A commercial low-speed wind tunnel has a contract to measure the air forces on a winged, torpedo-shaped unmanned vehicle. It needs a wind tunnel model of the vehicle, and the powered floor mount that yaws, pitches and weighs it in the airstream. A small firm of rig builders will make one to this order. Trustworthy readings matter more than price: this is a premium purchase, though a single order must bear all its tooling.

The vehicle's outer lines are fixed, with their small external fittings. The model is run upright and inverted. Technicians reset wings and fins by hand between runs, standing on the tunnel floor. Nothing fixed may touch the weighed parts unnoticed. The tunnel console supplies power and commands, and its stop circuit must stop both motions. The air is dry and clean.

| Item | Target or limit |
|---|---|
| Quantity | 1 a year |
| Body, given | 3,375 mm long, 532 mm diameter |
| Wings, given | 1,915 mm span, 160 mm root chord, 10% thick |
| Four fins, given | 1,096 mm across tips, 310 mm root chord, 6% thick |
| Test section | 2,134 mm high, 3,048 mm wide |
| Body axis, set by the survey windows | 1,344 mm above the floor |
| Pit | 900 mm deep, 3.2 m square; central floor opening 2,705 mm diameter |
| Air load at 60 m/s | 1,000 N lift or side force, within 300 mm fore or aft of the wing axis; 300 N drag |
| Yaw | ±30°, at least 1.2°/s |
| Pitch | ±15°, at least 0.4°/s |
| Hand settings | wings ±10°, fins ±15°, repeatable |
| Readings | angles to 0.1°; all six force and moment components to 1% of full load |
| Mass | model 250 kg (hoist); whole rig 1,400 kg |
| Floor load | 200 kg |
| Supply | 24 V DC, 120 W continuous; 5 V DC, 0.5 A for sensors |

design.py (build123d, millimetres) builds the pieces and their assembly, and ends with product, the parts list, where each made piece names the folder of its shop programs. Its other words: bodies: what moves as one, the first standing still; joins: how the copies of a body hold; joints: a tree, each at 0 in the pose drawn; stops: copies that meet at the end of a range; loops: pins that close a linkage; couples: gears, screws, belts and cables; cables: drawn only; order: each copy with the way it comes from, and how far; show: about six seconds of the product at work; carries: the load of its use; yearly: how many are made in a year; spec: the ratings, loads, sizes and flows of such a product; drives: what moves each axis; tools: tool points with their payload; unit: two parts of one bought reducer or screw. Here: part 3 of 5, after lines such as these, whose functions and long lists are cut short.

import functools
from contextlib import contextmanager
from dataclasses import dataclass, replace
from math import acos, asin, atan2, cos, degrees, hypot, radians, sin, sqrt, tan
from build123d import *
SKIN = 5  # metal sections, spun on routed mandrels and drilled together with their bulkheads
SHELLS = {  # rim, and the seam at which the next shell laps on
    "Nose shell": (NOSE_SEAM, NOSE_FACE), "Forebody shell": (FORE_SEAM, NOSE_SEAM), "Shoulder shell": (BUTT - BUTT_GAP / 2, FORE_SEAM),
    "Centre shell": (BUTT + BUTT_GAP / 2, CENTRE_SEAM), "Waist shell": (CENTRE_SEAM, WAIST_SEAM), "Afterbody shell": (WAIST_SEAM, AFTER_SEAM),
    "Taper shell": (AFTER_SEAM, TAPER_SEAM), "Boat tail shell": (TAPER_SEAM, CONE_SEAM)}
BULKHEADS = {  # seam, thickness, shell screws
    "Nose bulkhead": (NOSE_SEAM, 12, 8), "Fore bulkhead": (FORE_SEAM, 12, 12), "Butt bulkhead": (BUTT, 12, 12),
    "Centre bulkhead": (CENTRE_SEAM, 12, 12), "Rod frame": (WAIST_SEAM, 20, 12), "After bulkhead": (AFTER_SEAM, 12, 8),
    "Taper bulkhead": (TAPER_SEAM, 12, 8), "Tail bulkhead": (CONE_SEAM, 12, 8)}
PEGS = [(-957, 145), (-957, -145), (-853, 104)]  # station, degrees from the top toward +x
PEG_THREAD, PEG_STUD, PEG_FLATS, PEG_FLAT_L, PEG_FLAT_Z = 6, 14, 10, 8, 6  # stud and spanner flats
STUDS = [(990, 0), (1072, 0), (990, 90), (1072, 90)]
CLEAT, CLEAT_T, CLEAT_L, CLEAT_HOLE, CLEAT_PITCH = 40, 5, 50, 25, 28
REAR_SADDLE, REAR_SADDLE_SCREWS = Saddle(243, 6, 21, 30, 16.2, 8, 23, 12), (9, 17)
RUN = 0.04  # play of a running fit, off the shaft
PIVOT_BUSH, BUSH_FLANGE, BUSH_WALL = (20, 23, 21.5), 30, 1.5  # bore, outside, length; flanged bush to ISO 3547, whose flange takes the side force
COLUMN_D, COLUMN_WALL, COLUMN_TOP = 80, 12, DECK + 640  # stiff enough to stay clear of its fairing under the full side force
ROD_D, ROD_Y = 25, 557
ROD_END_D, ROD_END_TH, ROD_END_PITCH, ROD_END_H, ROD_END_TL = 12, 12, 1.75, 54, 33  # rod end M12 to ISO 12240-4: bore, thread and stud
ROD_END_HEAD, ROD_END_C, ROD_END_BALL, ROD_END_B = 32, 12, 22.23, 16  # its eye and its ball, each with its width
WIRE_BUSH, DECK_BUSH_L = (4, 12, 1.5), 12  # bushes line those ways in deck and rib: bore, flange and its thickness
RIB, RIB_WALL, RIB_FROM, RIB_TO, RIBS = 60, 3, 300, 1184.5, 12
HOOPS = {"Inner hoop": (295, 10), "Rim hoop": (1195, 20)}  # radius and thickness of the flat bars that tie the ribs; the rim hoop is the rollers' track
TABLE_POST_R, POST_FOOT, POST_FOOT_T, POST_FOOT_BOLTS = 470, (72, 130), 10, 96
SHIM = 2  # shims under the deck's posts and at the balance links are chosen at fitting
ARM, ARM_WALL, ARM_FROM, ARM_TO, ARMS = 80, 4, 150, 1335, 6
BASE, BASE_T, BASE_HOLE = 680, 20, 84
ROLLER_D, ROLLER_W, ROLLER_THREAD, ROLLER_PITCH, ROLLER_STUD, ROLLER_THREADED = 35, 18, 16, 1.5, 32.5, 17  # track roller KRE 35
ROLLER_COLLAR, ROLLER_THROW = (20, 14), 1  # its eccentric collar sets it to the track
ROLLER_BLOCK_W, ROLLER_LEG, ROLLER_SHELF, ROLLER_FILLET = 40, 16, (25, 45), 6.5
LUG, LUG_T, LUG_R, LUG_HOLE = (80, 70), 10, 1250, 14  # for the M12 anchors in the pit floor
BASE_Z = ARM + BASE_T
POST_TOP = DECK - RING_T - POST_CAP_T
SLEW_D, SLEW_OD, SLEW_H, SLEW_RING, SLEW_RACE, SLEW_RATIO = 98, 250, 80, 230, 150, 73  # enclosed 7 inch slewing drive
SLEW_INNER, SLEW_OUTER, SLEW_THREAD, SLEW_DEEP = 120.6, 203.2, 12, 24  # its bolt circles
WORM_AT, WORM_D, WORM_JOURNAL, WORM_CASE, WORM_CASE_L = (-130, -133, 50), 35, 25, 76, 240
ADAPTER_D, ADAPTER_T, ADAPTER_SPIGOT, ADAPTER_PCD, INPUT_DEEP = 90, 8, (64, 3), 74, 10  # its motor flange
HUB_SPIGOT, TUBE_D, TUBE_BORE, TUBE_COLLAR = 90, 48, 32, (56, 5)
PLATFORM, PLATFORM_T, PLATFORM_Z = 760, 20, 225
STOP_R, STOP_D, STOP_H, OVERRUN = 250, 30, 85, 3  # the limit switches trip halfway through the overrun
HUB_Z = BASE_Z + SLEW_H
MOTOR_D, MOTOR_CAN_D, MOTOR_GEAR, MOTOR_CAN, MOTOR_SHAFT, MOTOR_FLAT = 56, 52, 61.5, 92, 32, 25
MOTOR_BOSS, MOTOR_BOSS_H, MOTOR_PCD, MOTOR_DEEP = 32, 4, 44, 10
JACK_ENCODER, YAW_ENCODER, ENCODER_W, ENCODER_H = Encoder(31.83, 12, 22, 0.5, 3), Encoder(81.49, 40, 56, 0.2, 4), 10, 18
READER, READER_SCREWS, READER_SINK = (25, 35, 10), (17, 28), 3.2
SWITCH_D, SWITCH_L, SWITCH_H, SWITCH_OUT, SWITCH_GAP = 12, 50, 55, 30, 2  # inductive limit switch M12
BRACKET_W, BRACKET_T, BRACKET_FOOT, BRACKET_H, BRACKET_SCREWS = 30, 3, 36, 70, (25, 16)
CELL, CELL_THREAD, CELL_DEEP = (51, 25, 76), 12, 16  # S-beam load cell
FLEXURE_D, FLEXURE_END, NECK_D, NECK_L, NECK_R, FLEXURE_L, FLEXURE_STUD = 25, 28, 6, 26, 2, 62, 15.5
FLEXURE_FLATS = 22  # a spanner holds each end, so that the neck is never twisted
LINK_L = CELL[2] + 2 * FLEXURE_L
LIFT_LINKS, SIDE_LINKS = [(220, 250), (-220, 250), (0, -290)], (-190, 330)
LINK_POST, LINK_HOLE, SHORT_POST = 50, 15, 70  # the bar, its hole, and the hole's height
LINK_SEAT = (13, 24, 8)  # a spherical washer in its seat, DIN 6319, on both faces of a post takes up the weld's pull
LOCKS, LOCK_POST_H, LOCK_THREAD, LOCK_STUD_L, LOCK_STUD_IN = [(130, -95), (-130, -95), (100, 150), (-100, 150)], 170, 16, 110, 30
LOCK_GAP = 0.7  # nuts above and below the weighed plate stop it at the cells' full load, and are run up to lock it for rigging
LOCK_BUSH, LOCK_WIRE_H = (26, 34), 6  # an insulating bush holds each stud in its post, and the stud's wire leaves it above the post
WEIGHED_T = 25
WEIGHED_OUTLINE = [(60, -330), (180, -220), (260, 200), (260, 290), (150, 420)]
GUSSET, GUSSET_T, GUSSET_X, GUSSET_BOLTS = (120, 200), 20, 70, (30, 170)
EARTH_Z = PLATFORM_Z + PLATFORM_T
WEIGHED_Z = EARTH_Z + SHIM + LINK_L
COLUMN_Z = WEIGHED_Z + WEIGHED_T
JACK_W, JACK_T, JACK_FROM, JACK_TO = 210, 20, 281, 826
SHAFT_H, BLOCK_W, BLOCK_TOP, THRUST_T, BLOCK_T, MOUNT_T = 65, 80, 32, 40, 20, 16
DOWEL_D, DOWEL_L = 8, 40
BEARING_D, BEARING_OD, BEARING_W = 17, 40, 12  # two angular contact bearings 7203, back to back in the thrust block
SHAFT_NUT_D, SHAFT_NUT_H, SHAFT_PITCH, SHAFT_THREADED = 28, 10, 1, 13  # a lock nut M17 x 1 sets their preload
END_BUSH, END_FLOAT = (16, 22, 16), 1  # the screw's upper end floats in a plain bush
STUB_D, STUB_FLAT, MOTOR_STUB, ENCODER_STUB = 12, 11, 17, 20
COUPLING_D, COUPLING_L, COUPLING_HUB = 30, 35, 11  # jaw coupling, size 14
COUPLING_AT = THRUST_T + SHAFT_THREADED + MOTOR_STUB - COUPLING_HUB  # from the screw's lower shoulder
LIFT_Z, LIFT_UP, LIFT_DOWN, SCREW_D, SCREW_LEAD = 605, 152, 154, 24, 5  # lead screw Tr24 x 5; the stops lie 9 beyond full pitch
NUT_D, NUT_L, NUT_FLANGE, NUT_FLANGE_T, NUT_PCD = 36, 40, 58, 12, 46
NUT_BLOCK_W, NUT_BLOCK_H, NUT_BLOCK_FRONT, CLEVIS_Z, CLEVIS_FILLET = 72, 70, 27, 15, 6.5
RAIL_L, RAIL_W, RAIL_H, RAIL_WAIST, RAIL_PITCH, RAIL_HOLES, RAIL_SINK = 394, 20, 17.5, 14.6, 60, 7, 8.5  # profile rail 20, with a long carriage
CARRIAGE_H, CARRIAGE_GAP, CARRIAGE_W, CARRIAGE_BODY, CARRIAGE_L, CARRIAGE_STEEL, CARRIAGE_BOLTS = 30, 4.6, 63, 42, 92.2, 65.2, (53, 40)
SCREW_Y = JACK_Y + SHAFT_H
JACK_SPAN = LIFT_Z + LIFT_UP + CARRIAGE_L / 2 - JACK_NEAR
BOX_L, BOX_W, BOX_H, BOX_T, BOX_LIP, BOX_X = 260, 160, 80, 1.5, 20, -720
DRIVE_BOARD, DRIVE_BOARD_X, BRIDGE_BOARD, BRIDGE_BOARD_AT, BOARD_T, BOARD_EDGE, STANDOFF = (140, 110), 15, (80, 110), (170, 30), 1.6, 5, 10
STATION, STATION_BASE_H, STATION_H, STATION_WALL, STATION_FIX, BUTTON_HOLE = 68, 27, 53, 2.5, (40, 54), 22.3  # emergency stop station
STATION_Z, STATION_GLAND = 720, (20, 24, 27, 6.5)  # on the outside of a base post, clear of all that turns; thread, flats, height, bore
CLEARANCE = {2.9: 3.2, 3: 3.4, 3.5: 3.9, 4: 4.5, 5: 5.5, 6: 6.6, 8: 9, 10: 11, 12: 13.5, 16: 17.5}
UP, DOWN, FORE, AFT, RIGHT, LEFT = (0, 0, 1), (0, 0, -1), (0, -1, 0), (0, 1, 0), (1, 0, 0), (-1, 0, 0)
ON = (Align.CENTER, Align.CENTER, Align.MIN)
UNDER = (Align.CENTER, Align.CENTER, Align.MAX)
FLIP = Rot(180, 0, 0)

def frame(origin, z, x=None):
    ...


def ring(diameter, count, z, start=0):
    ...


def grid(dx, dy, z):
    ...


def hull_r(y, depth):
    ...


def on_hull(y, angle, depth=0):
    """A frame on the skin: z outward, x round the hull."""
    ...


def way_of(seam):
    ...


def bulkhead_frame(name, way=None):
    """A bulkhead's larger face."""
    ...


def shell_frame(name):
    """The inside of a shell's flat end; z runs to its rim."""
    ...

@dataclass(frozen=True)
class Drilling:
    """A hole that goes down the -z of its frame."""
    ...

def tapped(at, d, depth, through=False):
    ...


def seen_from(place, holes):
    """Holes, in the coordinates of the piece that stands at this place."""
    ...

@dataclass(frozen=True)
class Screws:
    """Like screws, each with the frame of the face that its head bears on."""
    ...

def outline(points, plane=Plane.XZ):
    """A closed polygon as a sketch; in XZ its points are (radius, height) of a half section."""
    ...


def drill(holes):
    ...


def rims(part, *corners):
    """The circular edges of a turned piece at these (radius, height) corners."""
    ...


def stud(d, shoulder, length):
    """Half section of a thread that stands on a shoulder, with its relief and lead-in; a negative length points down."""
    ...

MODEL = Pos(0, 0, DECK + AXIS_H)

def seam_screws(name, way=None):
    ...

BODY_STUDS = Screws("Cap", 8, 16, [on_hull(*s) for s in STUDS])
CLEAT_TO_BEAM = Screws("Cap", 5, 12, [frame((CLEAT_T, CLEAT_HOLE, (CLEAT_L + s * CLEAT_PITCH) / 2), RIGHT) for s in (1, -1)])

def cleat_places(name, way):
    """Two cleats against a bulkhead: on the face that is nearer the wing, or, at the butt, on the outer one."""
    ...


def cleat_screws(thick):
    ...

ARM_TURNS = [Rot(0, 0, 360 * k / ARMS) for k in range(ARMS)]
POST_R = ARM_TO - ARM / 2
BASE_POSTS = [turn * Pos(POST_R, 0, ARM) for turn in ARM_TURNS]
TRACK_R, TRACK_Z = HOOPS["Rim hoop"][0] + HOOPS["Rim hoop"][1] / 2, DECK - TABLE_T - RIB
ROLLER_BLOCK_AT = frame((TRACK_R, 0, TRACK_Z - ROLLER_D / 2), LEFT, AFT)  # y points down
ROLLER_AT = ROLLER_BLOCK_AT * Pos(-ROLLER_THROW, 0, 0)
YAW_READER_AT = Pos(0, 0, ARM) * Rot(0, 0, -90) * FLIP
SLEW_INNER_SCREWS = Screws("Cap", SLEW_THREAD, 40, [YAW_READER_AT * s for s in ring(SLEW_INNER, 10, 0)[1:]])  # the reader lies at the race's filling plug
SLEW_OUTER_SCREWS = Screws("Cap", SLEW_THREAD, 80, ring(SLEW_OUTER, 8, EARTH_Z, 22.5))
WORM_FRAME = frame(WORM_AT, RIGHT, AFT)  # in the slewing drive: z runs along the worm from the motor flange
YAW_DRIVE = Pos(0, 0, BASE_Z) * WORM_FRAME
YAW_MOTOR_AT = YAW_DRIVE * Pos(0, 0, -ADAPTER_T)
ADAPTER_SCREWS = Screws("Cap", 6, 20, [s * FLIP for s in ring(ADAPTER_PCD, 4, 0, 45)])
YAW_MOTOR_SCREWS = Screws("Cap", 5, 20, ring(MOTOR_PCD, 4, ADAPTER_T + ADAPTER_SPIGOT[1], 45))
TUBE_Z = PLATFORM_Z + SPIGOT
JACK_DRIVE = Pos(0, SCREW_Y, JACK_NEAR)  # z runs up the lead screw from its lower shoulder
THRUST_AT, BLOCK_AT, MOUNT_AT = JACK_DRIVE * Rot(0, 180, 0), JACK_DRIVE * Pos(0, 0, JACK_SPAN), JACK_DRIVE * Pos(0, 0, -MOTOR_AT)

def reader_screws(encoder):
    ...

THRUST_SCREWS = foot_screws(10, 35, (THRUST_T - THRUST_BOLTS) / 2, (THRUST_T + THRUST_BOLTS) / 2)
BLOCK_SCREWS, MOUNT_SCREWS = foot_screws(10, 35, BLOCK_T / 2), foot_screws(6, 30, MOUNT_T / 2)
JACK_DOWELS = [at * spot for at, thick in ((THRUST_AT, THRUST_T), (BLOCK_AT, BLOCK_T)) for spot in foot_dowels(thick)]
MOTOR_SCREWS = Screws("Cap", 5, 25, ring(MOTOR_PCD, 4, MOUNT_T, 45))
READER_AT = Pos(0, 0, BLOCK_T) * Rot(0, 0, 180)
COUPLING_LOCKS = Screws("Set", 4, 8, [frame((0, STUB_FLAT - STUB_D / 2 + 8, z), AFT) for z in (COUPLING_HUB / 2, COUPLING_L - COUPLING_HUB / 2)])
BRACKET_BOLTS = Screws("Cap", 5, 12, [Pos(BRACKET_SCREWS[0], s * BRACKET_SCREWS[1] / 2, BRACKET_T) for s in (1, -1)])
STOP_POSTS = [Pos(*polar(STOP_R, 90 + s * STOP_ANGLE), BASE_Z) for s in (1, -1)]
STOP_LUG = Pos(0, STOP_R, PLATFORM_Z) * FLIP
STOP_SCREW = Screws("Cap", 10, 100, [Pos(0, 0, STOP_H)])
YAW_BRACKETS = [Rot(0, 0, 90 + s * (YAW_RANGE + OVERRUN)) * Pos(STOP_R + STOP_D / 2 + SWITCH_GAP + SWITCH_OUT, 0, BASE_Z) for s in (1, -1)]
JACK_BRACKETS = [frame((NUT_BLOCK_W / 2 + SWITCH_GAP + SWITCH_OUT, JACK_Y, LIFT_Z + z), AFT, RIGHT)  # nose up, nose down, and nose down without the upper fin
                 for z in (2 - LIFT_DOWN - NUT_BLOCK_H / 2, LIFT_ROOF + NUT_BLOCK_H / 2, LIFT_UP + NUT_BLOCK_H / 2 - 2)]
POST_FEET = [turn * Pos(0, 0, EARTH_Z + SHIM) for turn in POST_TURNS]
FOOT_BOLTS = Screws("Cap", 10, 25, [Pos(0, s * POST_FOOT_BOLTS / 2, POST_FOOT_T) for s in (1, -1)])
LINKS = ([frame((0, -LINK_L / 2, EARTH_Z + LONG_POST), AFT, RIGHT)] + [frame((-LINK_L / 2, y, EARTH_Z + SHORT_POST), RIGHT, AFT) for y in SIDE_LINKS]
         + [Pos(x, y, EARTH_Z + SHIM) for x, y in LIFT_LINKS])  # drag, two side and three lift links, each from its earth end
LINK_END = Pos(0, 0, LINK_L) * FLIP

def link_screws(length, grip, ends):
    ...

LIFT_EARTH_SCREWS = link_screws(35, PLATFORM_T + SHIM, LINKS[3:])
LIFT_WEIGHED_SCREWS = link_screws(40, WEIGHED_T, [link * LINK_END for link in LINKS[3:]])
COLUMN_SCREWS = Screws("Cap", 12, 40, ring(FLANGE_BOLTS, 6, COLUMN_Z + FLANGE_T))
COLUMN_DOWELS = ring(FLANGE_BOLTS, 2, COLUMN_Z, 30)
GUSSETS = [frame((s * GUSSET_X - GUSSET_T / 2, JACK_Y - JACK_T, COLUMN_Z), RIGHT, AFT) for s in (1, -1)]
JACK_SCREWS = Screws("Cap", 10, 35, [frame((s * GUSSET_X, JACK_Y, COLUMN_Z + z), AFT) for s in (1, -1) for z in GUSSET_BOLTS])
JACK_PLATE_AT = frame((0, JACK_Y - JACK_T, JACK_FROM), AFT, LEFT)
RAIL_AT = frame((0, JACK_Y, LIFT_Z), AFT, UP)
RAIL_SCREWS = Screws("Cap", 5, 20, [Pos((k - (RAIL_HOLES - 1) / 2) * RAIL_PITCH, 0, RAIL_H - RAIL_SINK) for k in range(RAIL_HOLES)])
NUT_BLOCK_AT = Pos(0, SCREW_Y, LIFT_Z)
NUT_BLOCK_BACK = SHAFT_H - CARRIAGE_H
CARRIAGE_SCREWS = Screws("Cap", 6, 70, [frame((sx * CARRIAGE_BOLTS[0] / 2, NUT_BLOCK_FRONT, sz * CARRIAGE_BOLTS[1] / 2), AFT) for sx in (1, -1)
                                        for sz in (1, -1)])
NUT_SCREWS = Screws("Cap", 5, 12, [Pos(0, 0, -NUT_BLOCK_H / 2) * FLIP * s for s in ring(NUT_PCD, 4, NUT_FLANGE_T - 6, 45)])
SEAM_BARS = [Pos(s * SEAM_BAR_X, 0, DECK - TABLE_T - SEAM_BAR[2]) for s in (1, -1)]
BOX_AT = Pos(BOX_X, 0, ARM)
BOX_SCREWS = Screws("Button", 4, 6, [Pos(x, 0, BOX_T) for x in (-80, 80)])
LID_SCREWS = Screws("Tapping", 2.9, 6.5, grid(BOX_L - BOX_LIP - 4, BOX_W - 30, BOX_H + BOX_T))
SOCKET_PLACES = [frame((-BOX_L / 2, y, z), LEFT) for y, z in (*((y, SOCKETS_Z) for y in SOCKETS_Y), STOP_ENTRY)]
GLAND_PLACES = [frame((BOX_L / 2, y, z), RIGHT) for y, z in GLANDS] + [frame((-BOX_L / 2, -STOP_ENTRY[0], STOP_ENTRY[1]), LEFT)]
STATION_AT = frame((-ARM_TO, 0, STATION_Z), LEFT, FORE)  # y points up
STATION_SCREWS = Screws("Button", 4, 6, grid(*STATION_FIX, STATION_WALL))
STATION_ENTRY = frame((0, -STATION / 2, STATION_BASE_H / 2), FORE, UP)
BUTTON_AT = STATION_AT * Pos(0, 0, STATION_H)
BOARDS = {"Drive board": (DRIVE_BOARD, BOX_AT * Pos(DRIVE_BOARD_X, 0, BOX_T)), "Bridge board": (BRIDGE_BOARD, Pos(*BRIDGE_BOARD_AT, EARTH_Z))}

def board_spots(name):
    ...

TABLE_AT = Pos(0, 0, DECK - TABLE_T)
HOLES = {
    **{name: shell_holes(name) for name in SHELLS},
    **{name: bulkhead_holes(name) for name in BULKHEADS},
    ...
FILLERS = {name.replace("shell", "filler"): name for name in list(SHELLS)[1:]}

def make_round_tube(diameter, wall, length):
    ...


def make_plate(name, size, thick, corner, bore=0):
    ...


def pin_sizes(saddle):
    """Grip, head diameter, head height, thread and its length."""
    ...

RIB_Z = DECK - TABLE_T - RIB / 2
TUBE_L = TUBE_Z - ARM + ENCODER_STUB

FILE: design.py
def make_stop_post():
    with BuildPart() as post:
        Cylinder(STOP_D / 2, STOP_H, align=ON)
        chamfer(post.edges().filter_by(GeomType.CIRCLE), 0.8)
        Hole(CLEARANCE[STOP_SCREW.d] / 2)
    return post.part


FOLDED = {  # the middle of the sheet as (x, z) or, for the lid, (y, z); thickness; width
    "Switch bracket": ([(BRACKET_FOOT, BRACKET_T / 2), (BRACKET_T / 2, BRACKET_T / 2), (BRACKET_T / 2, BRACKET_H)], BRACKET_T, BRACKET_W, Plane.XZ),
    "Control box": ([(s * x, z) for s in (-1, 1) for x,
                     z in [((BOX_L - BOX_T) / 2, BOX_T / 2), ((BOX_L - BOX_T) / 2, BOX_H - BOX_T / 2), (BOX_L / 2 - BOX_LIP, BOX_H - BOX_T / 2)][::s]],
                    BOX_T, BOX_W, Plane.XZ),
    "Control lid": ([(s * (BOX_W / 2 + 2 * BOX_T), z) for s in (-1, 1) for z in (BOX_H + BOX_T / 2, BOX_T)[::s]], BOX_T, BOX_L, Plane.YZ)}


def make_folded(name):
    """Sheet that is bent to an inside radius of one thickness."""
    points, thick, width, plane = FOLDED[name]
    with BuildPart() as sheet:
        with BuildSketch(plane):
            with BuildLine() as middle:
                FilletPolyline(*points, radius=1.5 * thick)
            trace(middle.wire(), thick)
        extrude(amount=width / 2, both=True)
        drill(HOLES[name])
    return sheet.part


# ================================================================ balance and jack
def make_platform():
    return make_plate("Platform", (PLATFORM, PLATFORM), PLATFORM_T, 20, HUB_SPIGOT + 0.4)


def make_post(name, height):
    with BuildPart() as post:
        Box(LINK_POST, LINK_POST, height, align=ON)
        drill(HOLES[name])
    return post.part


def make_link_post(name, hole):
    return make_post(name, hole + LINK_POST / 2)


def make_lock_bush():
    """Its top is z = 0."""
    with BuildPart() as bush:
        Cylinder(LOCK_BUSH[0] / 2 - 0.05, LOCK_BUSH[1], align=UNDER)
        drill(HOLES["Lock bush"])
    return bush.part


FLEXURE_TAP = tapped(FLIP, CELL_THREAD, 18)


def make_flexure():
    r, neck = FLEXURE_D / 2, NECK_D / 2
    with BuildPart() as flexure:
        revolve(outline([(0, 0), (r, 0), (r, FLEXURE_END), (neck, FLEXURE_END), (neck, FLEXURE_END + NECK_L), (r, FLEXURE_END + NECK_L), (r, FLEXURE_L),
                         *stud(CELL_THREAD, FLEXURE_L, FLEXURE_STUD)]), Axis.Z)
        fillet(rims(flexure, (neck, FLEXURE_END), (neck, FLEXURE_END + NECK_L)), NECK_R)
        Box(FLEXURE_FLATS, 2 * FLEXURE_D, 2 * FLEXURE_L, align=ON, mode=Mode.INTERSECT)
        drill([FLEXURE_TAP])
    return flexure.part


def make_weighed_plate():
    with BuildPart() as plate:
        with BuildSketch():
            Polygon(*WEIGHED_OUTLINE, *((-x, y) for x, y in WEIGHED_OUTLINE[::-1]), align=None)
            fillet(vertices(), 30)
        extrude(amount=WEIGHED_T)
        drill(HOLES["Weighed plate"])
    return plate.part


def make_gusset():
    run, rise = GUSSET
    with BuildPart() as gusset:
        extrude(outline([(0, 0), (0, rise), (-30, rise), (-run, 20), (-run, 0)], Plane.XY), GUSSET_T, dir=UP)
        drill(HOLES["Gusset"])
    return gusset.part


def make_jack_plate():
    with BuildPart() as plate:
        with BuildSketch():
            RectangleRounded(JACK_W, JACK_TO - JACK_FROM, 10, align=(Align.CENTER, Align.MIN))
        extrude(amount=JACK_T)
        drill(HOLES["Jack plate"])
    return plate.part


CLEVIS_END, CLEVIS_ROOT = ROD_Y - SCREW_Y + 15, ROD_Y - SCREW_Y - 20


def make_nut_block():
    w, nose = NUT_BLOCK_W / 2, REAR_SADDLE.gap / 2 + REAR_SADDLE.ear
    side = [(w, -NUT_BLOCK_BACK), (w, NUT_BLOCK_FRONT), (nose, NUT_BLOCK_FRONT), (nose, CLEVIS_END)]
    with BuildPart() as block:
        with BuildSketch():
            Polygon(*side, *((-x, y) for x, y in side[::-1]), align=None)
            fillet([v for v in vertices() if abs(v.Y - NUT_BLOCK_FRONT) < 0.01 and abs(v.X) < w - 1], CLEVIS_FILLET)
            Circle(NUT_D / 2 + 0.05, mode=Mode.SUBTRACT)
            with Locations((0, CLEVIS_END)):
                SlotOverall(2 * (CLEVIS_END - CLEVIS_ROOT), REAR_SADDLE.gap, rotation=90, mode=Mode.SUBTRACT)
        extrude(amount=NUT_BLOCK_H / 2, both=True)
        drill(HOLES["Nut block"])
    return block.part


def make_board(name):
    with BuildPart() as board:
        Box(*BOARDS[name][0], BOARD_T, align=ON)
        with Locations(*board_spots(name)):
            Hole(1.6)
    return board.part


# ================================================================ bought parts
@functools.cache
def make_screw(kind, d, length):
    """ISO 4762 cap, ISO 7380 button, ISO 10642 flush and ISO 4026 set screws, and pan-head tapping screws."""
    r, tip = d / 2, min(0.12 * d, 0.6)
    point = [(0.1 * d, -length), (r, 0.8 * d - length)] if kind == "Tapping" else [(r - tip, -length), (r, tip - length)]
    if kind == "Tapping":
        top, shape = 0.83 * d, [(r, 0), (0.95 * d, 0), (0.95 * d, 0.48 * d), (0.64 * d, 0.83 * d)]
    elif kind == "Cap":
        head = {3: 5.5, 5: 8.5, 6: 10, 8: 13, 10: 16, 12: 18}[d] / 2
        top, shape = d, [(r, 0), (head, 0), (head, 0.9 * d), (head - 0.1 * d, d)]
    elif kind == "Button":
        head = {3: 5.7, 4: 7.6, 5: 9.5, 6: 10.5, 8: 14}[d] / 2
        top, shape = 0.55 * d, [(r, 0), (head, 0), (head, 0.08 * d), (0.9 * head, 0.22 * d), (0.42 * head, 0.55 * d)]
    else:
        top, shape = 0, [(r, -0.62 * d), (1.12 * d, 0)] if kind == "Flush" else [(r, 0)]
    with BuildPart() as screw:
        revolve(outline([(0, -length), *point, *shape, (0, top)]), Axis.Z)
        with BuildSketch(Plane.XY.offset(top)):
            RegularPolygon({"Cap": 0.4, "Set": 0.25}.get(kind, 0.3) * d, 6, major_radius=False)
        extrude(amount=-0.4 * d, mode=Mode.SUBTRACT)
    return screw.part


LOCK_NUTS = {6: (10, 5.2, 7), 8: (13, 6.8, 9.2), 12: (18, 10.8, 14.4), 16: (24, 14.8, 19.6)}  # across flats, hexagon's height, whole height


def make_nut(d, flats, height):
    with BuildPart() as nut:
        with BuildSketch():
            RegularPolygon(flats / 2, 6, major_radius=False)
            Circle(d / 2, mode=Mode.SUBTRACT)
        extrude(amount=height)
    return nut.part


def make_lock_nut(d):
    """ISO 7040, with a nylon insert."""
    flats, height, whole = LOCK_NUTS[d]
    with BuildPart() as nut:
        add(make_nut(d, flats, height))
        revolve(outline([(d / 2, height), (0.47 * flats, height), (0.4 * flats, whole), (d / 2, whole)]), Axis.Z)
    return nut.part


def make_ring(bore, outside, height):
    """A washer or a plain bush."""
    return make_round_tube(outside, (outside - bore) / 2, height)


def make_pivot_bush():
    """The underside of its flange is z = 0."""
    bore, r, flange, end = PIVOT_BUSH[0] / 2, PIVOT_BUSH[1] / 2, BUSH_FLANGE / 2, BUSH_WALL - PIVOT_BUSH[2]
    with BuildPart() as bush:
        revolve(outline([(bore, end), (r, end), (r, 0), (flange, 0), (flange, BUSH_WALL), (bore, BUSH_WALL)]), Axis.Z)
        fillet(rims(bush, (bore, BUSH_WALL)), 0.9 * BUSH_WALL)
    return bush.part


def make_dowel(d, length):
    with BuildPart() as dowel:
        Cylinder(d / 2, length, align=ON)
        chamfer(dowel.edges().filter_by(GeomType.CIRCLE), 0.1 * d)
    return dowel.part


def make_threaded_rod(d, length):
    with BuildPart() as rod:
        Cylinder(d / 2, length, align=UNDER)
        chamfer(rod.edges().group_by(Axis.Z)[0], 0.6)
    return rod.part


SLEW_RIM, RACE_Z, RACE_V = 68, 48, 7

HOUSING_THREADS = seen_from(Pos(0, 0, BASE_Z), [tapped(s * Pos(0, 0, -BASE_T), SLEW_THREAD, SLEW_DEEP) for s in SLEW_INNER_SCREWS.seats]
                            + ADAPTER_SCREWS.at(YAW_MOTOR_AT).tap(ADAPTER_T))
WHEEL_THREADS = [tapped(s, SLEW_THREAD, SLEW_DEEP) for s in ring(SLEW_OUTER, 8, SLEW_H, 22.5)]


def worm_section(play):
    journal, r, near, far = WORM_JOURNAL / 2 + play, WORM_D / 2 + play, 40 - play, WORM_CASE_L - 40 + play
    return [(0, 4), (journal, 4), (journal, near), (r, near), (r, far), (journal, far), (journal, far + 30), (0, far + 30)]


def make_slew_housing():
    race, wheel = SLEW_RACE / 2 - 0.05, SLEW_RING / 2
    with BuildPart() as housing:
        Cylinder(SLEW_OD / 2, SLEW_RIM, align=ON)
        with Locations(WORM_FRAME):
            Cylinder(WORM_CASE / 2, WORM_CASE_L, align=ON)
            Cylinder(ADAPTER_D / 2, 2 * INPUT_DEEP, align=ON)
            Cylinder(ADAPTER_SPIGOT[0] / 2, INPUT_DEEP, align=ON, mode=Mode.SUBTRACT)
        revolve(outline([(0, -1), (SLEW_D / 2, -1), (SLEW_D / 2, SLEW_RIM), (race, SLEW_RIM), (race, RACE_Z + RACE_V), (race - RACE_V, RACE_Z),
                         (race, RACE_Z - RACE_V), (race, 25), (wheel + 2, 25), (wheel + 2, SLEW_RIM - 4), (wheel + 0.5, SLEW_RIM - 4), (wheel + 0.5, 2 * SLEW_H),
                         (0, 2 * SLEW_H)]), Axis.Z, mode=Mode.SUBTRACT)
        revolve(outline(worm_section(0.05), Plane(WORM_FRAME * Rot(90, 0, 0))), Axis.Z.located(WORM_FRAME), mode=Mode.SUBTRACT)
        drill(HOUSING_THREADS)
    return housing.part


def make_worm_wheel():
    race, r, bore, lid = SLEW_RACE / 2, SLEW_RING / 2, SLEW_D / 2, SLEW_RIM + 2
    with BuildPart() as wheel:
        revolve(outline([(race, 26), (r, 26), (r, SLEW_H), (bore, SLEW_H), (bore, lid), (race, lid), (race, RACE_Z + RACE_V), (race - RACE_V, RACE_Z),
                         (race, RACE_Z - RACE_V)]), Axis.Z)
        chamfer(rims(wheel, (r, SLEW_H), (bore, SLEW_H)), 1)
        drill(WHEEL_THREADS)
    return wheel.part


def make_worm():
    with BuildPart() as worm:
        revolve(outline(worm_section(0)), Axis.Z)
        with BuildSketch():  # the bore for the motor's shaft and its flat
            Circle(STUB_D / 2)
            with Locations((0, STUB_FLAT)):
                Rectangle(STUB_D, STUB_D, mode=Mode.SUBTRACT)
        extrude(amount=MOTOR_SHAFT - ADAPTER_T + 2, mode=Mode.SUBTRACT)
    return worm.part


def make_shaft_nut():
    with BuildPart() as nut:
        Cylinder(SHAFT_NUT_D / 2, SHAFT_NUT_H, align=ON)
        with PolarLocations(SHAFT_NUT_D / 2, 4):  # for a hook spanner
            Box(4, 4, SHAFT_NUT_H, align=ON, mode=Mode.SUBTRACT)
        Hole(BEARING_D / 2)
    return nut.part


COUPLING_THREADS = [tapped(s * Pos(0, 0, 2), COUPLING_LOCKS.d, (COUPLING_D - STUB_D) / 2, True) for s in COUPLING_LOCKS.seats]


def make_coupling():
    r, spider, far = COUPLING_D / 2, COUPLING_D / 2 - 1, COUPLING_L - COUPLING_HUB
    with BuildPart() as coupling:
        revolve(outline([(0, 0), (r, 0), (r, COUPLING_HUB), (spider, COUPLING_HUB), (spider, far), (r, far), (r, COUPLING_L), (0, COUPLING_L)]), Axis.Z)
        Hole(STUB_D / 2)
        drill(COUPLING_THREADS)
    return coupling.part


def make_rod_end_body():
    with BuildPart() as body:
        with Locations(Location((0, 0, 0), (90, 0, 0))):
            Cylinder(ROD_END_HEAD / 2, ROD_END_C)
        fillet(body.edges().filter_by(GeomType.CIRCLE), ROD_END_C * 0.15)
        with BuildSketch(Plane.XZ):  # half of the neck and stud, turned about z
            with BuildLine():
                Polyline((0, -ROD_END_BALL / 4 - ROD_END_HEAD / 4), (ROD_END_TH * 0.58, -ROD_END_BALL / 4 - ROD_END_HEAD / 4),
                         (ROD_END_TH * 0.56, -ROD_END_HEAD / 2 - ROD_END_PITCH), (ROD_END_TH / 2, ROD_END_TL - ROD_END_H),
                         (ROD_END_TH / 2, ROD_END_PITCH - ROD_END_H), (ROD_END_TH / 2 - ROD_END_PITCH * 0.7, -ROD_END_H), (0, -ROD_END_H), close=True)
            make_face()
        revolve(axis=Axis.Z)
        with Locations(Location((0, ROD_END_C / 2, 0), (90, 0, 0)), Location((0, -ROD_END_C / 2, 0), (90, 0, 0))):
            Cylinder(ROD_END_BALL * 0.35 + ROD_END_HEAD * 0.15, ROD_END_C * 0.1, mode=Mode.SUBTRACT)  # the race lies a little below the eye's faces
        Sphere(ROD_END_BALL / 2 + 0.03, mode=Mode.SUBTRACT)
    return body.part


def make_rod_end_ball():
    with BuildPart() as ball:
        Sphere(ROD_END_BALL / 2)
        Box(ROD_END_BALL, ROD_END_B, ROD_END_BALL, mode=Mode.INTERSECT)
        with Locations(Location((0, 0, 0), (90, 0, 0))):
            Cylinder(ROD_END_D / 2, ROD_END_B, mode=Mode.SUBTRACT)
    return ball.part


def make_wire_bush(way, length):
    (bore, flange, thick), r = WIRE_BUSH, way / 2 - 0.05
    with BuildPart() as bush:
        revolve(outline([(bore / 2, thick), (flange / 2, thick), (flange / 2, 0), (r, 0), (r, -length), (bore / 2, -length)]), Axis.Z)
    return bush.part


def make_bearing_outer():
    with BuildPart() as race:
        revolve(outline([(15.5, 0), (BEARING_OD / 2, 0), (BEARING_OD / 2, BEARING_W), (15.5, BEARING_W), (15.5, 9), (17.5, 6), (15.5, 3)]), Axis.Z)
    return race.part


def make_bearing_inner():
    with BuildPart() as race:
        revolve(outline([(BEARING_D / 2, 0), (12.5, 0), (12.5, 3.1), (15.4, 3.1), (17.4, 6), (15.4, 8.9), (12.5, 8.9), (12.5, BEARING_W),
                         (BEARING_D / 2, BEARING_W)]), Axis.Z)
    return race.part


def make_roller_stud():
    r = ROLLER_THREAD / 2
    with BuildPart() as axle:
        revolve(outline([(0, -ROLLER_STUD), (r, -ROLLER_STUD), (r, 0), (13, 0), (13, 3), (10, 3), (10, ROLLER_W - 1), (13, ROLLER_W - 1), (13, ROLLER_W + 1.5),
                         (0, ROLLER_W + 1.5)]), Axis.Z)
        with Locations((ROLLER_THROW, 0, 0)):
            Cylinder(ROLLER_COLLAR[0] / 2 - 0.01, ROLLER_COLLAR[1], align=UNDER)
        with BuildSketch(Plane.XY.offset(ROLLER_W + 1.5)):
            RegularPolygon(4, 6, major_radius=False)
        extrude(amount=-5, mode=Mode.SUBTRACT)
    return axle.part


def make_roller_tyre():
    r, top = ROLLER_D / 2, ROLLER_W + 1
    with BuildPart() as tyre:
        revolve(outline([(13.2, 1), (r, 1), (r, top), (13.2, top), (13.2, top - 2.1), (10.03, top - 2.1), (10.03, 3.1), (13.2, 3.1)]), Axis.Z)
        chamfer(rims(tyre, (r, 1), (r, top)), 0.6)
    return tyre.part


def make_gearbox():
    with BuildPart() as box:
        Cylinder(MOTOR_D / 2, MOTOR_GEAR, align=UNDER)
        chamfer(box.edges().filter_by(GeomType.CIRCLE), 0.4)
        Cylinder(MOTOR_BOSS / 2, MOTOR_BOSS_H, align=ON)
        with Locations(*ring(MOTOR_PCD, 4, 0, 45)):
            Cylinder(MOTOR_SCREWS.d / 2, MOTOR_DEEP, align=UNDER, mode=Mode.SUBTRACT)
        Cylinder(STUB_D / 2 + 0.1, 2 * MOTOR_DEEP, mode=Mode.SUBTRACT)
    return box.part


MOTOR_END = -MOTOR_GEAR - MOTOR_CAN


def make_motor():
    with BuildPart() as motor:
        with Locations((0, 0, MOTOR_END)):
            Cylinder(MOTOR_CAN_D / 2, MOTOR_CAN, align=ON)
            fillet(motor.edges().group_by(Axis.Z)[0], 1.5)
            Cylinder(8, 2, align=UNDER)  # rear bearing
            with Locations((17, 0), (-17, 0)):
                Box(0.5, 4.7, 6, align=UNDER)  # terminals
    return motor.part


def make_motor_shaft():
    with BuildPart() as shaft:
        with Locations((0, 0, -MOTOR_DEEP)):
            Cylinder(STUB_D / 2, MOTOR_SHAFT + MOTOR_DEEP, align=ON)
        chamfer(shaft.edges().group_by(Axis.Z)[-1], 0.4)
        with Locations((0, STUB_FLAT, MOTOR_SHAFT)):
            Box(STUB_D, STUB_D, MOTOR_FLAT, align=UNDER, mode=Mode.SUBTRACT)
    return shaft.part


def encoder_lock(encoder):
    return tapped(frame((0, -encoder.hub / 2, ENCODER_W + 4), FORE), encoder.lock, (encoder.hub - encoder.bore) / 2, True)


def make_encoder_ring(encoder):
    with BuildPart() as wheel:
        Cylinder(encoder.d / 2, ENCODER_W, align=ON)
        Cylinder(encoder.hub / 2, ENCODER_H, align=ON)
        Hole(encoder.bore / 2)
        drill([encoder_lock(encoder)])
    return wheel.part


def reader_end(encoder):
    return encoder.d / 2 + encoder.gap + READER[0]


def make_encoder_reader(encoder):
    with BuildPart() as reader:
        with Locations((reader_end(encoder), 0, 0)):
            Box(*READER, align=(Align.MAX, Align.CENTER, Align.MIN))
        fillet(reader.edges().filter_by(Axis.Z), 1.5)
        chamfer(reader.faces().sort_by(Axis.Z)[-1].edges(), 0.5)
        for wide, deep in ((3.4, READER[2]), (5.8, READER_SINK)):  # slots, to set the air gap
            with BuildSketch(Plane.XY.offset(READER[2])):
                with Locations(*((s.position.X, s.position.Y) for s in reader_screws(encoder).seats)):
                    SlotCenterToCenter(2, wide)
            extrude(amount=-deep, mode=Mode.SUBTRACT)
        with Locations(frame((reader_end(encoder), 0, READER[2] / 2), RIGHT)):
            Cylinder(3.45, 4, align=ON)  # the cable's sleeve
    return reader.part


def make_limit_switch():
    with BuildPart() as switch:
        with Locations((0, 0, SWITCH_OUT)):
            Cylinder(SWITCH_D / 2, SWITCH_L, align=UNDER)
        chamfer(switch.edges().filter_by(GeomType.CIRCLE), 0.5)
    return switch.part


def make_load_cell():
    w, t, h = CELL
    with BuildPart() as cell:
        Box(w, t, h, align=ON)
        with BuildSketch(Plane.XZ):
            for s in (1, -1):
                with Locations((s * 12, h / 2 + s * 16)):
                    SlotOverall(w, 5)
            with Locations((0, h / 2)):
                SlotOverall(28, 14)  # the gauged window
        extrude(amount=t, both=True, mode=Mode.SUBTRACT)
        with Locations(Pos(), Pos(0, 0, h) * FLIP):
            Cylinder(CELL_THREAD / 2, CELL_DEEP, align=ON, mode=Mode.SUBTRACT)
    return cell.part


def make_lead_screw():
    """Its lower end has the bearings' seat, the nut's thread and the coupling's stub; its upper end a journal and the encoder's stub."""
    r, seat, journal, stub = SCREW_D / 2, BEARING_D / 2, (END_BUSH[0] - RUN) / 2, STUB_D / 2 - 0.01
    low, high, shoulder = -THRUST_T - SHAFT_THREADED, JACK_SPAN + BLOCK_T, JACK_SPAN - END_FLOAT
    bottom, top = low - MOTOR_STUB, high + ENCODER_STUB
    with BuildPart() as screw:
        revolve(outline([(0, bottom), (stub, bottom), (stub, low), (seat, low), (seat, 0), (r, 0), (r, shoulder), (journal, shoulder), (journal, high),
                         (stub, high), (stub, top), (0, top)]), Axis.Z)
        chamfer(rims(screw, (stub, bottom), (seat, low), (journal, high), (stub, top)), 0.5)
        with Locations((0, STUB_FLAT, low - 3)):
            Box(2 * STUB_D, STUB_D, MOTOR_STUB, align=UNDER, mode=Mode.SUBTRACT)
    return screw.part


def make_lead_nut():
    with BuildPart() as nut:
        Cylinder(NUT_D / 2, NUT_L, align=ON)
        Cylinder(NUT_FLANGE / 2, NUT_FLANGE_T, align=UNDER)
        Hole(SCREW_D / 2 + 0.05)
        with Locations(*(FLIP * s for s in ring(NUT_PCD, 4, NUT_FLANGE_T, 45))):
            CounterBoreHole(2.75, 4.5, 6, depth=NUT_FLANGE_T)
    return nut.part


def rail_section(play):
    w, n, h = RAIL_W / 2 + play, RAIL_WAIST / 2 + play, RAIL_H
    side = [(w, -play), (w, 0.45 * h), (n, 0.58 * h), (n, 0.68 * h), (w, 0.8 * h), (w, 0.95 * h + play), (w - 0.05 * h, h + play)]
    return outline([*side, *((-y, z) for y, z in side[::-1])], Plane.YZ)


def make_rail():
    with BuildPart() as rail:
        extrude(rail_section(0), RAIL_L / 2, both=True)
        with Locations(*(s * Pos(0, 0, RAIL_SINK) for s in RAIL_SCREWS.seats)):
            CounterBoreHole(3, 4.75, RAIL_SINK)
    return rail.part


CARRIAGE_SPOTS = grid(CARRIAGE_BOLTS[1], CARRIAGE_BOLTS[0], CARRIAGE_H)


def make_carriage():
    with BuildPart() as carriage:
        with Locations((0, 0, CARRIAGE_H)):
            Box(CARRIAGE_STEEL, CARRIAGE_BODY, CARRIAGE_H - CARRIAGE_GAP, align=UNDER)
            Box(CARRIAGE_STEEL, CARRIAGE_W, 10, align=UNDER)
        with Locations((0, 0, CARRIAGE_GAP)):
            Box(CARRIAGE_L, CARRIAGE_BODY - 1, CARRIAGE_H - CARRIAGE_GAP - 1, align=ON)  # end caps
        extrude(rail_section(0.15), CARRIAGE_L, both=True, mode=Mode.SUBTRACT)
        with Locations(*CARRIAGE_SPOTS):
            Cylinder(CARRIAGE_SCREWS.d / 2, 10, align=UNDER, mode=Mode.SUBTRACT)
    return carriage.part


def make_standoff():
    with BuildPart() as standoff:
        Cylinder(3.245, STANDOFF, align=ON)
        chamfer(standoff.edges().filter_by(GeomType.CIRCLE), 0.44)
        with BuildSketch():
            RegularPolygon(2.75, 6, major_radius=False, rotation=30)
        extrude(amount=STANDOFF, mode=Mode.INTERSECT)
        revolve(outline([(0, 0), (1.175, 0), (1.175, -0.75), (1.5, -0.75), (1.5, -5.7), (1.2, -6), (0, -6)]), Axis.Z)
        with Locations((0, 0, STANDOFF)):
            Cylinder(1.5, 6, align=UNDER, mode=Mode.SUBTRACT)
    return standoff.part


def make_socket():
    with BuildPart() as socket:
        with BuildSketch():
            RegularPolygon(10, 6, major_radius=False)
        extrude(amount=4)
        Cylinder(8, 15, align=UNDER)
        with BuildSketch(Plane.XY.offset(4)):  # the plug's ring goes round the keyed insert
            Circle(6)
            Circle(4, mode=Mode.SUBTRACT)
            with Locations((0, 4)):
                Rectangle(1, 2)
        extrude(amount=-9, mode=Mode.SUBTRACT)
    return socket.part


def make_gland(d, flats, height, bore):
    r, dome = d / 2, 0.55 * flats
    with BuildPart() as gland:
        revolve(outline([(0, -8), (r, -8), (r, 5.5), (dome, 5.5), (dome, height - 6), (r, height), (0, height)]), Axis.Z)
        with BuildSketch():
            RegularPolygon(flats / 2, 6, major_radius=False, rotation=30)
        extrude(amount=3.5)
        Hole(bore / 2)
    return gland.part


def make_station_base():
    with BuildPart() as base:
        with BuildSketch():
            RectangleRounded(STATION, STATION, 5)
        extrude(amount=STATION_BASE_H)
        offset(amount=-STATION_WALL, openings=base.faces().sort_by(Axis.Z)[-1])
        drill(STATION_SCREWS.clear(STATION_WALL) + [Drilling(STATION_ENTRY, STATION_GLAND[0], STATION_WALL)])
    return base.part


def make_station_lid():
    with BuildPart() as lid:
        with BuildSketch(Plane.XY.offset(STATION_BASE_H)):
            RectangleRounded(STATION, STATION, 5)
        extrude(amount=STATION_H - STATION_BASE_H)
        offset(amount=-STATION_WALL, openings=lid.faces().sort_by(Axis.Z)[0])
        fillet(lid.edges().group_by(Axis.Z)[-1], 2)
        drill([Drilling(Pos(0, 0, STATION_H), BUTTON_HOLE, STATION_WALL)] + [Drilling(s, 6, 0.2, False) for s in grid(STATION - 13, STATION - 13, STATION_H)])
    return lid.part


def make_stop_body():
    with BuildPart() as body:
        Cylinder(14.75, 11, align=ON)
        Cylinder(11, 13, align=UNDER)
        with Locations((0, 0, 11)):
            Cylinder(9.2, 6, align=UNDER, mode=Mode.SUBTRACT)
    return body.part


def make_stop_head():
    with BuildPart() as head:
        with Locations((0, 0, 39)):
            Cylinder(20, 19, align=UNDER)
            fillet(head.edges().group_by(Axis.Z)[-1], 9)
            Cylinder(9, 29, align=UNDER)
    return head.part


def make_stop_nut():
    with BuildPart() as nut:
        with Locations((0, 0, -5)):
            Cylinder(14.5, 6)
            with PolarLocations(14.5, 12):
                Cylinder(1.45, 6, mode=Mode.SUBTRACT)
        Hole(11)
    return nut.part


def make_stop_contacts():
    with BuildPart() as contacts:
        with Locations((0, 0, -13)):
            Box(29.5, 29.5, 6, align=UNDER)
        fillet(contacts.edges().filter_by(Axis.Z), 2)
        with Locations((-5, 0, -19), (5, 0, -19)):
            Box(9.7, 38, 28, align=UNDER)
        with Locations(*grid(10, 38, -39)):
            Box(4.5, 12, 4.5, mode=Mode.SUBTRACT)  # wire entries
        with Locations(*grid(10, 28, -47)):  # sunk terminal screws
            Cylinder(3.25, 3, align=ON, mode=Mode.SUBTRACT)
            with Locations((0, 0, 1)):
                Cylinder(2.75, 2.4, align=ON)
    return contacts.part


# ================================================================ where each copy stands, in the order of assembly
PLACES, BODIES, JOINS, STEPS, SCREWS = {}, {"base": []}, [], [[]], {}


def numbers(vector):
    return [round(v, 4) for v in vector]


def heading(place, way=UP):
    return numbers((place * Pos(*way)).position - place.position)


def put(pieces, places, way=UP, travel=40, **joined):
    """Copies of {piece: body}, which come along `way` of their own frames; weld=, press= or glue= names what they are joined to."""
    places, steps, firsts = places if isinstance(places, list) else [places], {}, []
    for k, place in enumerate(places):
        names = []
        for piece, body in pieces.items():
            PLACES.setdefault(piece, []).append(place)
            names.append(f"{piece}-{len(PLACES[piece])}")
            BODIES.setdefault(body, []).append(names[-1])
        steps.setdefault(tuple(heading(place, way)), []).extend(names)
        firsts.append(names[0])
    for how, others in joined.items():
        join(how, firsts, others)
    STEPS[-1] += [{"put": names, "from": list(toward), "travel": travel} for toward, names in steps.items()]
    return firsts


def join(how, names, others):
    JOINS.extend([name, others[k] if len(others) == len(names) else others[0], how] for k, name in enumerate(names))


def screw(screws, body, reached_from=None):
    """In a cramped place, a screw is first brought over its hole from the side."""
    SCREWS[screws.name] = screws
    put({screws.name: body}, screws.seats, UP, screws.length + 2)
    if reached_from:
        step = STEPS[-1].pop()
        STEPS[-1] += [{"put": [name], "path": [numbers(Vector(step["from"]) * step["travel"]), numbers(reached_from(seat.position))]} for name,
                      seat in zip(step["put"], screws.seats)]


@contextmanager
def group(name, way, travel):
    """What is put together on the bench, and then comes from this way."""
    STEPS.append([])
    yield
    steps = STEPS.pop()
    STEPS[-1] += [{"group": name, "steps": steps}, {"put": ["@" + name], "from": list(way), "travel": travel}]


def put_gear_motor(axis, at, fixed, turning):
    put({f"{axis} gearbox": fixed, f"{axis} motor": fixed, f"{axis} motor shaft": turning}, at, DOWN)


def put_encoder(name, encoder, at, fixed, turning):
    put({f"{name} ring": turning, f"{name} reader": fixed}, at, UP, 25)
    screw(reader_screws(encoder).at(at), fixed)
    screw(Screws("Set", encoder.lock, round(encoder_lock(encoder).depth), [at * encoder_lock(encoder).at]), turning)


SWITCH_AT = frame((0, 0, SWITCH_H), LEFT)


def put_switches(brackets, body):
    for bracket in brackets:
        put({"Switch bracket": body}, bracket)
        screw(BRACKET_BOLTS.at(bracket), body)
        with group(f"limit switch {len(PLACES['Switch bracket'])}", heading(bracket, RIGHT), 30):
            put({"Limit switch": body}, bracket * SWITCH_AT)
            put({"Switch nut": body}, bracket * SWITCH_AT * Pos(0, 0, -BRACKET_T) * FLIP, UP, 30)
        put({"Switch nut": body}, bracket * SWITCH_AT, UP, SWITCH_OUT + 2)


def put_board(name, body):
    seats = [BOARDS[name][1] * spot for spot in board_spots(name)]
    put({"Standoff": body}, seats, UP, 10)
    put({name: body}, BOARDS[name][1] * Pos(0, 0, STANDOFF), UP, 100)
    screw(Screws("Button", 3, 6, [seat * Pos(0, 0, STANDOFF + BOARD_T) for seat in seats]), body)


def put_pin(name, saddle, centre, body):
    """A pivot pin comes from the left, and its nut from the right."""
    grip, _, _, d, length = pin_sizes(saddle)
    head = frame(Vector(centre) - Vector(saddle.gap / 2 + saddle.ear, 0, 0), LEFT)
    shoulder = head * Pos(0, 0, -grip) * FLIP
    put({name: body}, head, UP, grip + length + 2)
    put({f"Washer M{d}": body}, shoulder, UP, length + 2)
    put({f"Lock nut M{d}": body}, shoulder * Pos(0, 0, WASHERS[d][2]), UP, length + 2)


def put_bulkhead(name, way, comes):
    cleats = [MODEL * place for place in cleat_places(name, way)]
    with group(f"{name} {'aft' if way > 0 else 'fore'}", (0, comes, 0), 1100):
        put({name: "model"}, MODEL * bulkhead_frame(name, way))
        put({"Cleat": "model"}, cleats, AFT)
        screw(cleat_screws(BULKHEADS[name][1]).at(*cleats), "model")
        put({"Lock nut M8": "model"}, [cleat * frame((CLEAT_HOLE, CLEAT_T, CLEAT_L / 2), AFT) for cleat in cleats], UP, 18)
    screw(CLEAT_TO_BEAM.at(*cleats), "model")


def put_skin_nuts(d, spots):
    """Inside the skin, where they bear on their corners."""
    sag = LOCK_NUTS[d][0] ** 2 / 6
    put({f"Lock nut M{d}": "model"}, [MODEL * on_hull(y, angle, SKIN + sag / hull_r(y, SKIN)) * FLIP for y, angle in spots], UP, 14)


def put_shell(name, bulkhead):
    """A shell slides on from its own end of the hull, and is screwed to the bulkhead under its rim."""
    way = way_of(SHELLS[name][1])
    place = MODEL * shell_frame(name)
    if name in ("Forebody shell", "Taper shell"):
        with group(name.lower(), heading(place, DOWN), 1500):
            put({name: "model"}, place)
            if name == "Taper shell":
                screw(BODY_STUDS.at(MODEL), "model")
                put_skin_nuts(BODY_STUDS.d, STUDS)
            else:
                put({"Peg": "model"}, [MODEL * on_hull(*peg) for peg in PEGS], UP, PEG_STUD + 2)
                put_skin_nuts(PEG_THREAD, PEGS)
    else:
        put({name: "model"}, place, DOWN, 1500)
    screw(seam_screws(bulkhead, way).at(MODEL), "model")


def fill_seams():
    """The filler is picked out again where a shell has to come off."""
    for name, shell in FILLERS.items():
        filler = put({name: "model"}, MODEL * shell_frame(shell), glue=[f"{shell}-1"])
        STEPS[-1][-1] = {"put": filler, "in_place": "poured"}


WASHERS = {8: (8.4, 16, 1.6), 12: (13, 24, 2.5), 16: (17, 30, 3)}  # ISO 7089
WING_NAMES, FIN_NAMES = ("right wing", "left wing"), ("right fin", "lower fin", "left fin", "upper fin")

# ---------------------------------------------------------------- base and yaw joint
base_plate = put({"Base plate": "base"}, Pos(0, 0, ARM))
arms = put({"Base arm": "base"}, [turn * frame((ARM_FROM, 0, ARM / 2), RIGHT, AFT) for turn in ARM_TURNS], UP, 400, weld=base_plate)
put({"Anchor lug": "base"}, [turn * Pos(LUG_R, (ARM + LUG[1]) / 2, 0) for turn in ARM_TURNS], AFT, weld=arms)
posts = put({"Base post": "base"}, BASE_POSTS, weld=arms)
put({"Post cap": "base"}, [turn * Pos(POST_R + 4, 0, POST_TOP) for turn in ARM_TURNS], weld=posts)
put({"Roller block": "base"}, [turn * ROLLER_BLOCK_AT for turn in ARM_TURNS], weld=posts)
for k, turn in enumerate(ARM_TURNS, 1):
    put({"Roller stud": "base", "Roller tyre": f"roller {k}"}, turn * ROLLER_AT)
ROLLER_BACKS = [turn * ROLLER_AT * Pos(0, 0, -ROLLER_LEG) * FLIP for turn in ARM_TURNS]
put({"Washer M16": "base"}, ROLLER_BACKS, UP, 18)
put({"Roller nut": "base"}, [back * Pos(0, 0, WASHERS[16][2]) for back in ROLLER_BACKS], UP, 15)
with group("slewing drive", UP, 100):
    put({"Slewing drive housing": "base", "Worm wheel": "table"}, Pos(0, 0, BASE_Z))
    PLACES["Worm"], BODIES["worm"] = [YAW_DRIVE], ["Worm-1"]
    STEPS[-1][-1]["put"].append("Worm-1")  # it comes inside the drive
    with group("yaw motor", heading(YAW_DRIVE, DOWN), 40):
        put({"Motor adapter": "base"}, YAW_MOTOR_AT)
        put_gear_motor("Yaw", YAW_MOTOR_AT, "base", "worm")
        screw(YAW_MOTOR_SCREWS.at(YAW_MOTOR_AT), "base")
    screw(ADAPTER_SCREWS.at(YAW_MOTOR_AT), "base")
screw(SLEW_INNER_SCREWS, "base")
with group("yaw hub", UP, 140):
    hub = put({"Yaw hub": "table"}, Pos(0, 0, HUB_Z))
    put({"Encoder tube": "table"}, Pos(0, 0, TUBE_Z), UP, TUBE_L + 2, glue=hub)
put_encoder("Yaw encoder", YAW_ENCODER, YAW_READER_AT, "base", "table")
put({"Stop post": "base"}, STOP_POSTS)
screw(STOP_SCREW.at(*STOP_POSTS), "base")
put_switches(YAW_BRACKETS, "base")

# ---------------------------------------------------------------- control box
put({"Control box": "base"}, BOX_AT)
screw(BOX_SCREWS.at(BOX_AT), "base")
for name, nut, places in (("Gland", "Gland nut", GLAND_PLACES), ("Power socket", "Socket nut", SOCKET_PLACES[1:2]),
                          ("Signal socket", "Socket nut", SOCKET_PLACES[:1] + SOCKET_PLACES[2:])):
    put({name: "base"}, [BOX_AT * place for place in places], UP, 20)
    put({nut: "base"}, [BOX_AT * place * Pos(0, 0, -BOX_T) * FLIP for place in places], UP, 30)
put_board("Drive board", "base")
put({"Nut M3": "base"}, [BOARDS["Drive board"][1] * spot * Pos(0, 0, -BOX_T) * FLIP for spot in board_spots("Drive board")], UP, 8)
put({"Control lid": "base"}, BOX_AT, UP, 100)
screw(LID_SCREWS.at(BOX_AT), "base")
with group("stop station", LEFT, 40):
    put({"Stop station base": "base"}, STATION_AT)
    put({"Station gland": "base"}, STATION_AT * STATION_ENTRY, UP, 12)
screw(STATION_SCREWS.at(STATION_AT), "base")
with group("stop button", LEFT, 60):
    put({"Stop station lid": "base"}, STATION_AT)
    put({"Stop button body": "base", "Stop button head": "stop button"}, BUTTON_AT, UP, 20)
    put({"Stop button nut": "base"}, BUTTON_AT * Pos(0, 0, 2 - STATION_WALL), DOWN, 40)
    put({"Stop button contacts": "base"}, BUTTON_AT, DOWN, 40)

# ---------------------------------------------------------------- platform and balance
CROSS_LINKS, CROSS_ENDS, SEAT_T = LINKS[:3], [link * LINK_END for link in LINKS[:3]], LINK_SEAT[2]
WEIGHED_OUT = (LINK_L + LINK_POST) / 2 + SEAT_T
EARTH_OUT, CROSS_GRIP = WEIGHED_OUT + SHIM, LINK_POST + 2 * SEAT_T
EARTH_POSTS = [Pos(0, -EARTH_OUT, EARTH_Z) * Rot(0, 0, 90)] + [Pos(-EARTH_OUT, y, EARTH_Z) for y in SIDE_LINKS]
WEIGHED_POSTS = [Pos(0, WEIGHED_OUT, WEIGHED_Z) * Rot(0, 0, 90) * FLIP] + [Pos(WEIGHED_OUT, y, WEIGHED_Z) * FLIP for y in SIDE_LINKS]
with group("platform", UP, 150):
    platform = put({"Platform": "table"}, Pos(0, 0, PLATFORM_Z))
    put({"Long link post": "table"}, EARTH_POSTS[0], weld=platform)
    put({"Short link post": "table"}, EARTH_POSTS[1:], weld=platform)
    lock_posts = put({"Lock post": "table"}, [Pos(x, y, EARTH_Z) for x, y in LOCKS], weld=platform)
    put({"Stop post": "table"}, STOP_LUG)
    screw(STOP_SCREW.at(STOP_LUG), "table")
    put({"Link shim": "table"}, [link * Pos(0, 0, -SHIM) for link in LINKS[3:]])
    put({"Flexure": "table"}, LINKS[3:])
    screw(LIFT_EARTH_SCREWS, "table")
screw(SLEW_OUTER_SCREWS, "table")
put_board("Bridge board", "table")
lock_bushes = put({"Lock bush": "table"}, [Pos(x, y, EARTH_Z + LOCK_POST_H) for x, y in LOCKS], glue=lock_posts)
put({"Lock stud": "table"}, [Pos(x, y, EARTH_Z + LOCK_POST_H + LOCK_STUD_L - LOCK_STUD_IN) for x, y in LOCKS], glue=lock_bushes)
put({"Lock nut M16": "table"}, [Pos(x, y, WEIGHED_Z - LOCK_GAP) * FLIP for x, y in LOCKS], DOWN, 75)
put({"Link seat": "table"}, [link * Pos(0, 0, -SHIM - SEAT_T) for link in CROSS_LINKS])
put({"Link shim": "table"}, [link * Pos(0, 0, -SHIM) for link in CROSS_LINKS])
put({"Flexure": "table"}, CROSS_LINKS)
put({"Link seat": "table"}, [link * Pos(0, 0, -SHIM - CROSS_GRIP) for link in CROSS_LINKS], DOWN)
screw(link_screws(80, SHIM + CROSS_GRIP, CROSS_LINKS), "table")
for name, links in (("Drag cell", LINKS[:1]), ("Side cell", LINKS[1:3]), ("Load cell", LINKS[3:])):
    put({name: "table"}, [link * Pos(0, 0, FLEXURE_L) for link in links], UP, 20)
put({"Flexure": "table"}, [link * LINK_END for link in LINKS], DOWN, 20)
with group("weighed frame", UP, 200):
    weighed = put({"Weighed plate": "table"}, Pos(0, 0, WEIGHED_Z))
    put({"Short link post": "table"}, WEIGHED_POSTS[0], weld=weighed)
    put({"Long link post": "table"}, WEIGHED_POSTS[1:], weld=weighed)
    put({"Gusset": "table"}, GUSSETS, AFT, weld=weighed)
    put({"Dowel 8x40": "table"}, [spot * Pos(0, 0, -DOWEL_L / 2) for spot in COLUMN_DOWELS], press=weighed)
put({"Lock nut M16": "table"}, [Pos(x, y, COLUMN_Z + LOCK_GAP) for x, y in LOCKS])
screw(LIFT_WEIGHED_SCREWS, "table")
put({"Link seat": "table"}, [end * Pos(0, 0, -SEAT_T) for end in CROSS_ENDS], RIGHT)
put({"Link seat": "table"}, [end * Pos(0, 0, -CROSS_GRIP) for end in CROSS_ENDS], DOWN)
screw(link_screws(80, CROSS_GRIP, CROSS_ENDS), "table")

# ---------------------------------------------------------------- pitch jack and strut column
with group("jack plate", AFT, 40):
    jack_plate = put({"Jack plate": "table"}, JACK_PLATE_AT)
    put({"Dowel 8x40": "table"}, [spot * Pos(0, 0, JACK_T - DOWEL_L) for spot in JACK_DOWELS], DOWN, press=jack_plate)
screw(JACK_SCREWS, "table")
put({"Rail": "table"}, RAIL_AT)
screw(RAIL_SCREWS.at(RAIL_AT), "table")
put({"Carriage": "carriage"}, RAIL_AT, RIGHT, 250)
with group("lead screw", AFT, 60):
    lead_screw = put({"Lead screw": "lead screw"}, JACK_DRIVE)
    put({"Lead nut": "carriage"}, NUT_BLOCK_AT * Pos(0, 0, -NUT_BLOCK_H / 2), UP, 280)
    put({"Nut block": "carriage"}, NUT_BLOCK_AT, UP, 280)
    screw(NUT_SCREWS.at(NUT_BLOCK_AT), "carriage")
    put({"Bearing inner ring": "lead screw", "Bearing outer ring": "table"}, THRUST_AT, UP, 80, press=lead_screw)
    thrust_block = put({"Thrust block": "table"}, THRUST_AT, UP, 80)
    put({"Bearing inner ring": "lead screw", "Bearing outer ring": "table"}, THRUST_AT * Pos(0, 0, THRUST_T - BEARING_W), UP, 50)
    join("press", ["Bearing outer ring-1", "Bearing outer ring-2"], thrust_block)
    put({"Shaft nut": "lead screw"}, THRUST_AT * Pos(0, 0, THRUST_T))
    with group("bearing block", UP, 50):
        bearing_block = put({"Bearing block": "table"}, BLOCK_AT)
        put({"End bush": "table"}, BLOCK_AT, UP, press=bearing_block)
screw(THRUST_SCREWS.at(THRUST_AT), "table")
screw(BLOCK_SCREWS.at(BLOCK_AT), "table")

screw(CARRIAGE_SCREWS.at(NUT_BLOCK_AT), "carriage")
put({"Coupling": "lead screw"}, THRUST_AT * Pos(0, 0, COUPLING_AT))
with group("jack motor", DOWN, 40):
    put({"Motor mount": "table"}, MOUNT_AT)
    put_gear_motor("Jack", MOUNT_AT, "table", "lead screw")
    screw(MOTOR_SCREWS.at(MOUNT_AT), "table")
screw(MOUNT_SCREWS.at(MOUNT_AT), "table")
screw(COUPLING_LOCKS.at(THRUST_AT * Pos(0, 0, COUPLING_AT)), "lead screw")
put_encoder("Encoder", JACK_ENCODER, BLOCK_AT * READER_AT, "table", "lead screw")
put_switches(JACK_BRACKETS[:2], "table")
with group("column", UP, 40):
    flange = put({"Column flange": "table"}, Pos(0, 0, COLUMN_Z))
    column = put({"Column": "table"}, Pos(0, 0, COLUMN_Z), weld=flange)
    put({"Strut socket": "table"}, Pos(0, 0, COLUMN_TOP) * Rot(0, 0, 90), weld=column)
screw(COLUMN_SCREWS, "table")

# ---------------------------------------------------------------- turntable, floor ring and fairings
put({"Foot shim": "table"}, [foot * Pos(0, 0, -SHIM) for foot in POST_FEET])
with group("turntable", UP, 1500):
    front = put({"Front turntable": "table"}, TABLE_AT)
    bars = put({"Seam bar": "table"}, SEAM_BARS, DOWN, weld=front)
    rear = put({"Rear turntable": "table"}, TABLE_AT)
    join("weld", bars, rear)
    ribs = put({"Table rib": "table"}, [Rot(0, 0, 360 * (k + 0.5) / RIBS) * frame((RIB_FROM, 0, RIB_Z), RIGHT, AFT) for k in range(RIBS)], FORE,
               weld=[(rear + front)[2 * k // RIBS] for k in range(RIBS)])
    for name in HOOPS:  # their butts lie a quarter turn from the deck's seam, and are ground flush
        halves = [put({name: "table"}, Rot(0, 0, a) * Pos(0, 0, TRACK_Z), DOWN, 70, weld=deck)[0] for a, deck in ((-90, front), (90, rear))]
        join("weld", halves[:1], halves[1:])
        join("weld", ribs, [halves[RIBS // 4 <= k < 3 * RIBS // 4] for k in range(RIBS)])
    legs = put({"Table post": "table"}, [foot * Pos(0, 0, POST_FOOT_T) for foot in POST_FEET], DOWN, weld=ribs[1::3])
    put({"Post foot": "table"}, POST_FEET, DOWN, weld=legs)
screw(FOOT_BOLTS.at(*POST_FEET), "table", lambda p: (0, 4 * p.Y, 0) if abs(p.Y) > abs(p.X) else (4 * p.X, 0.5 * p.Y, 0))
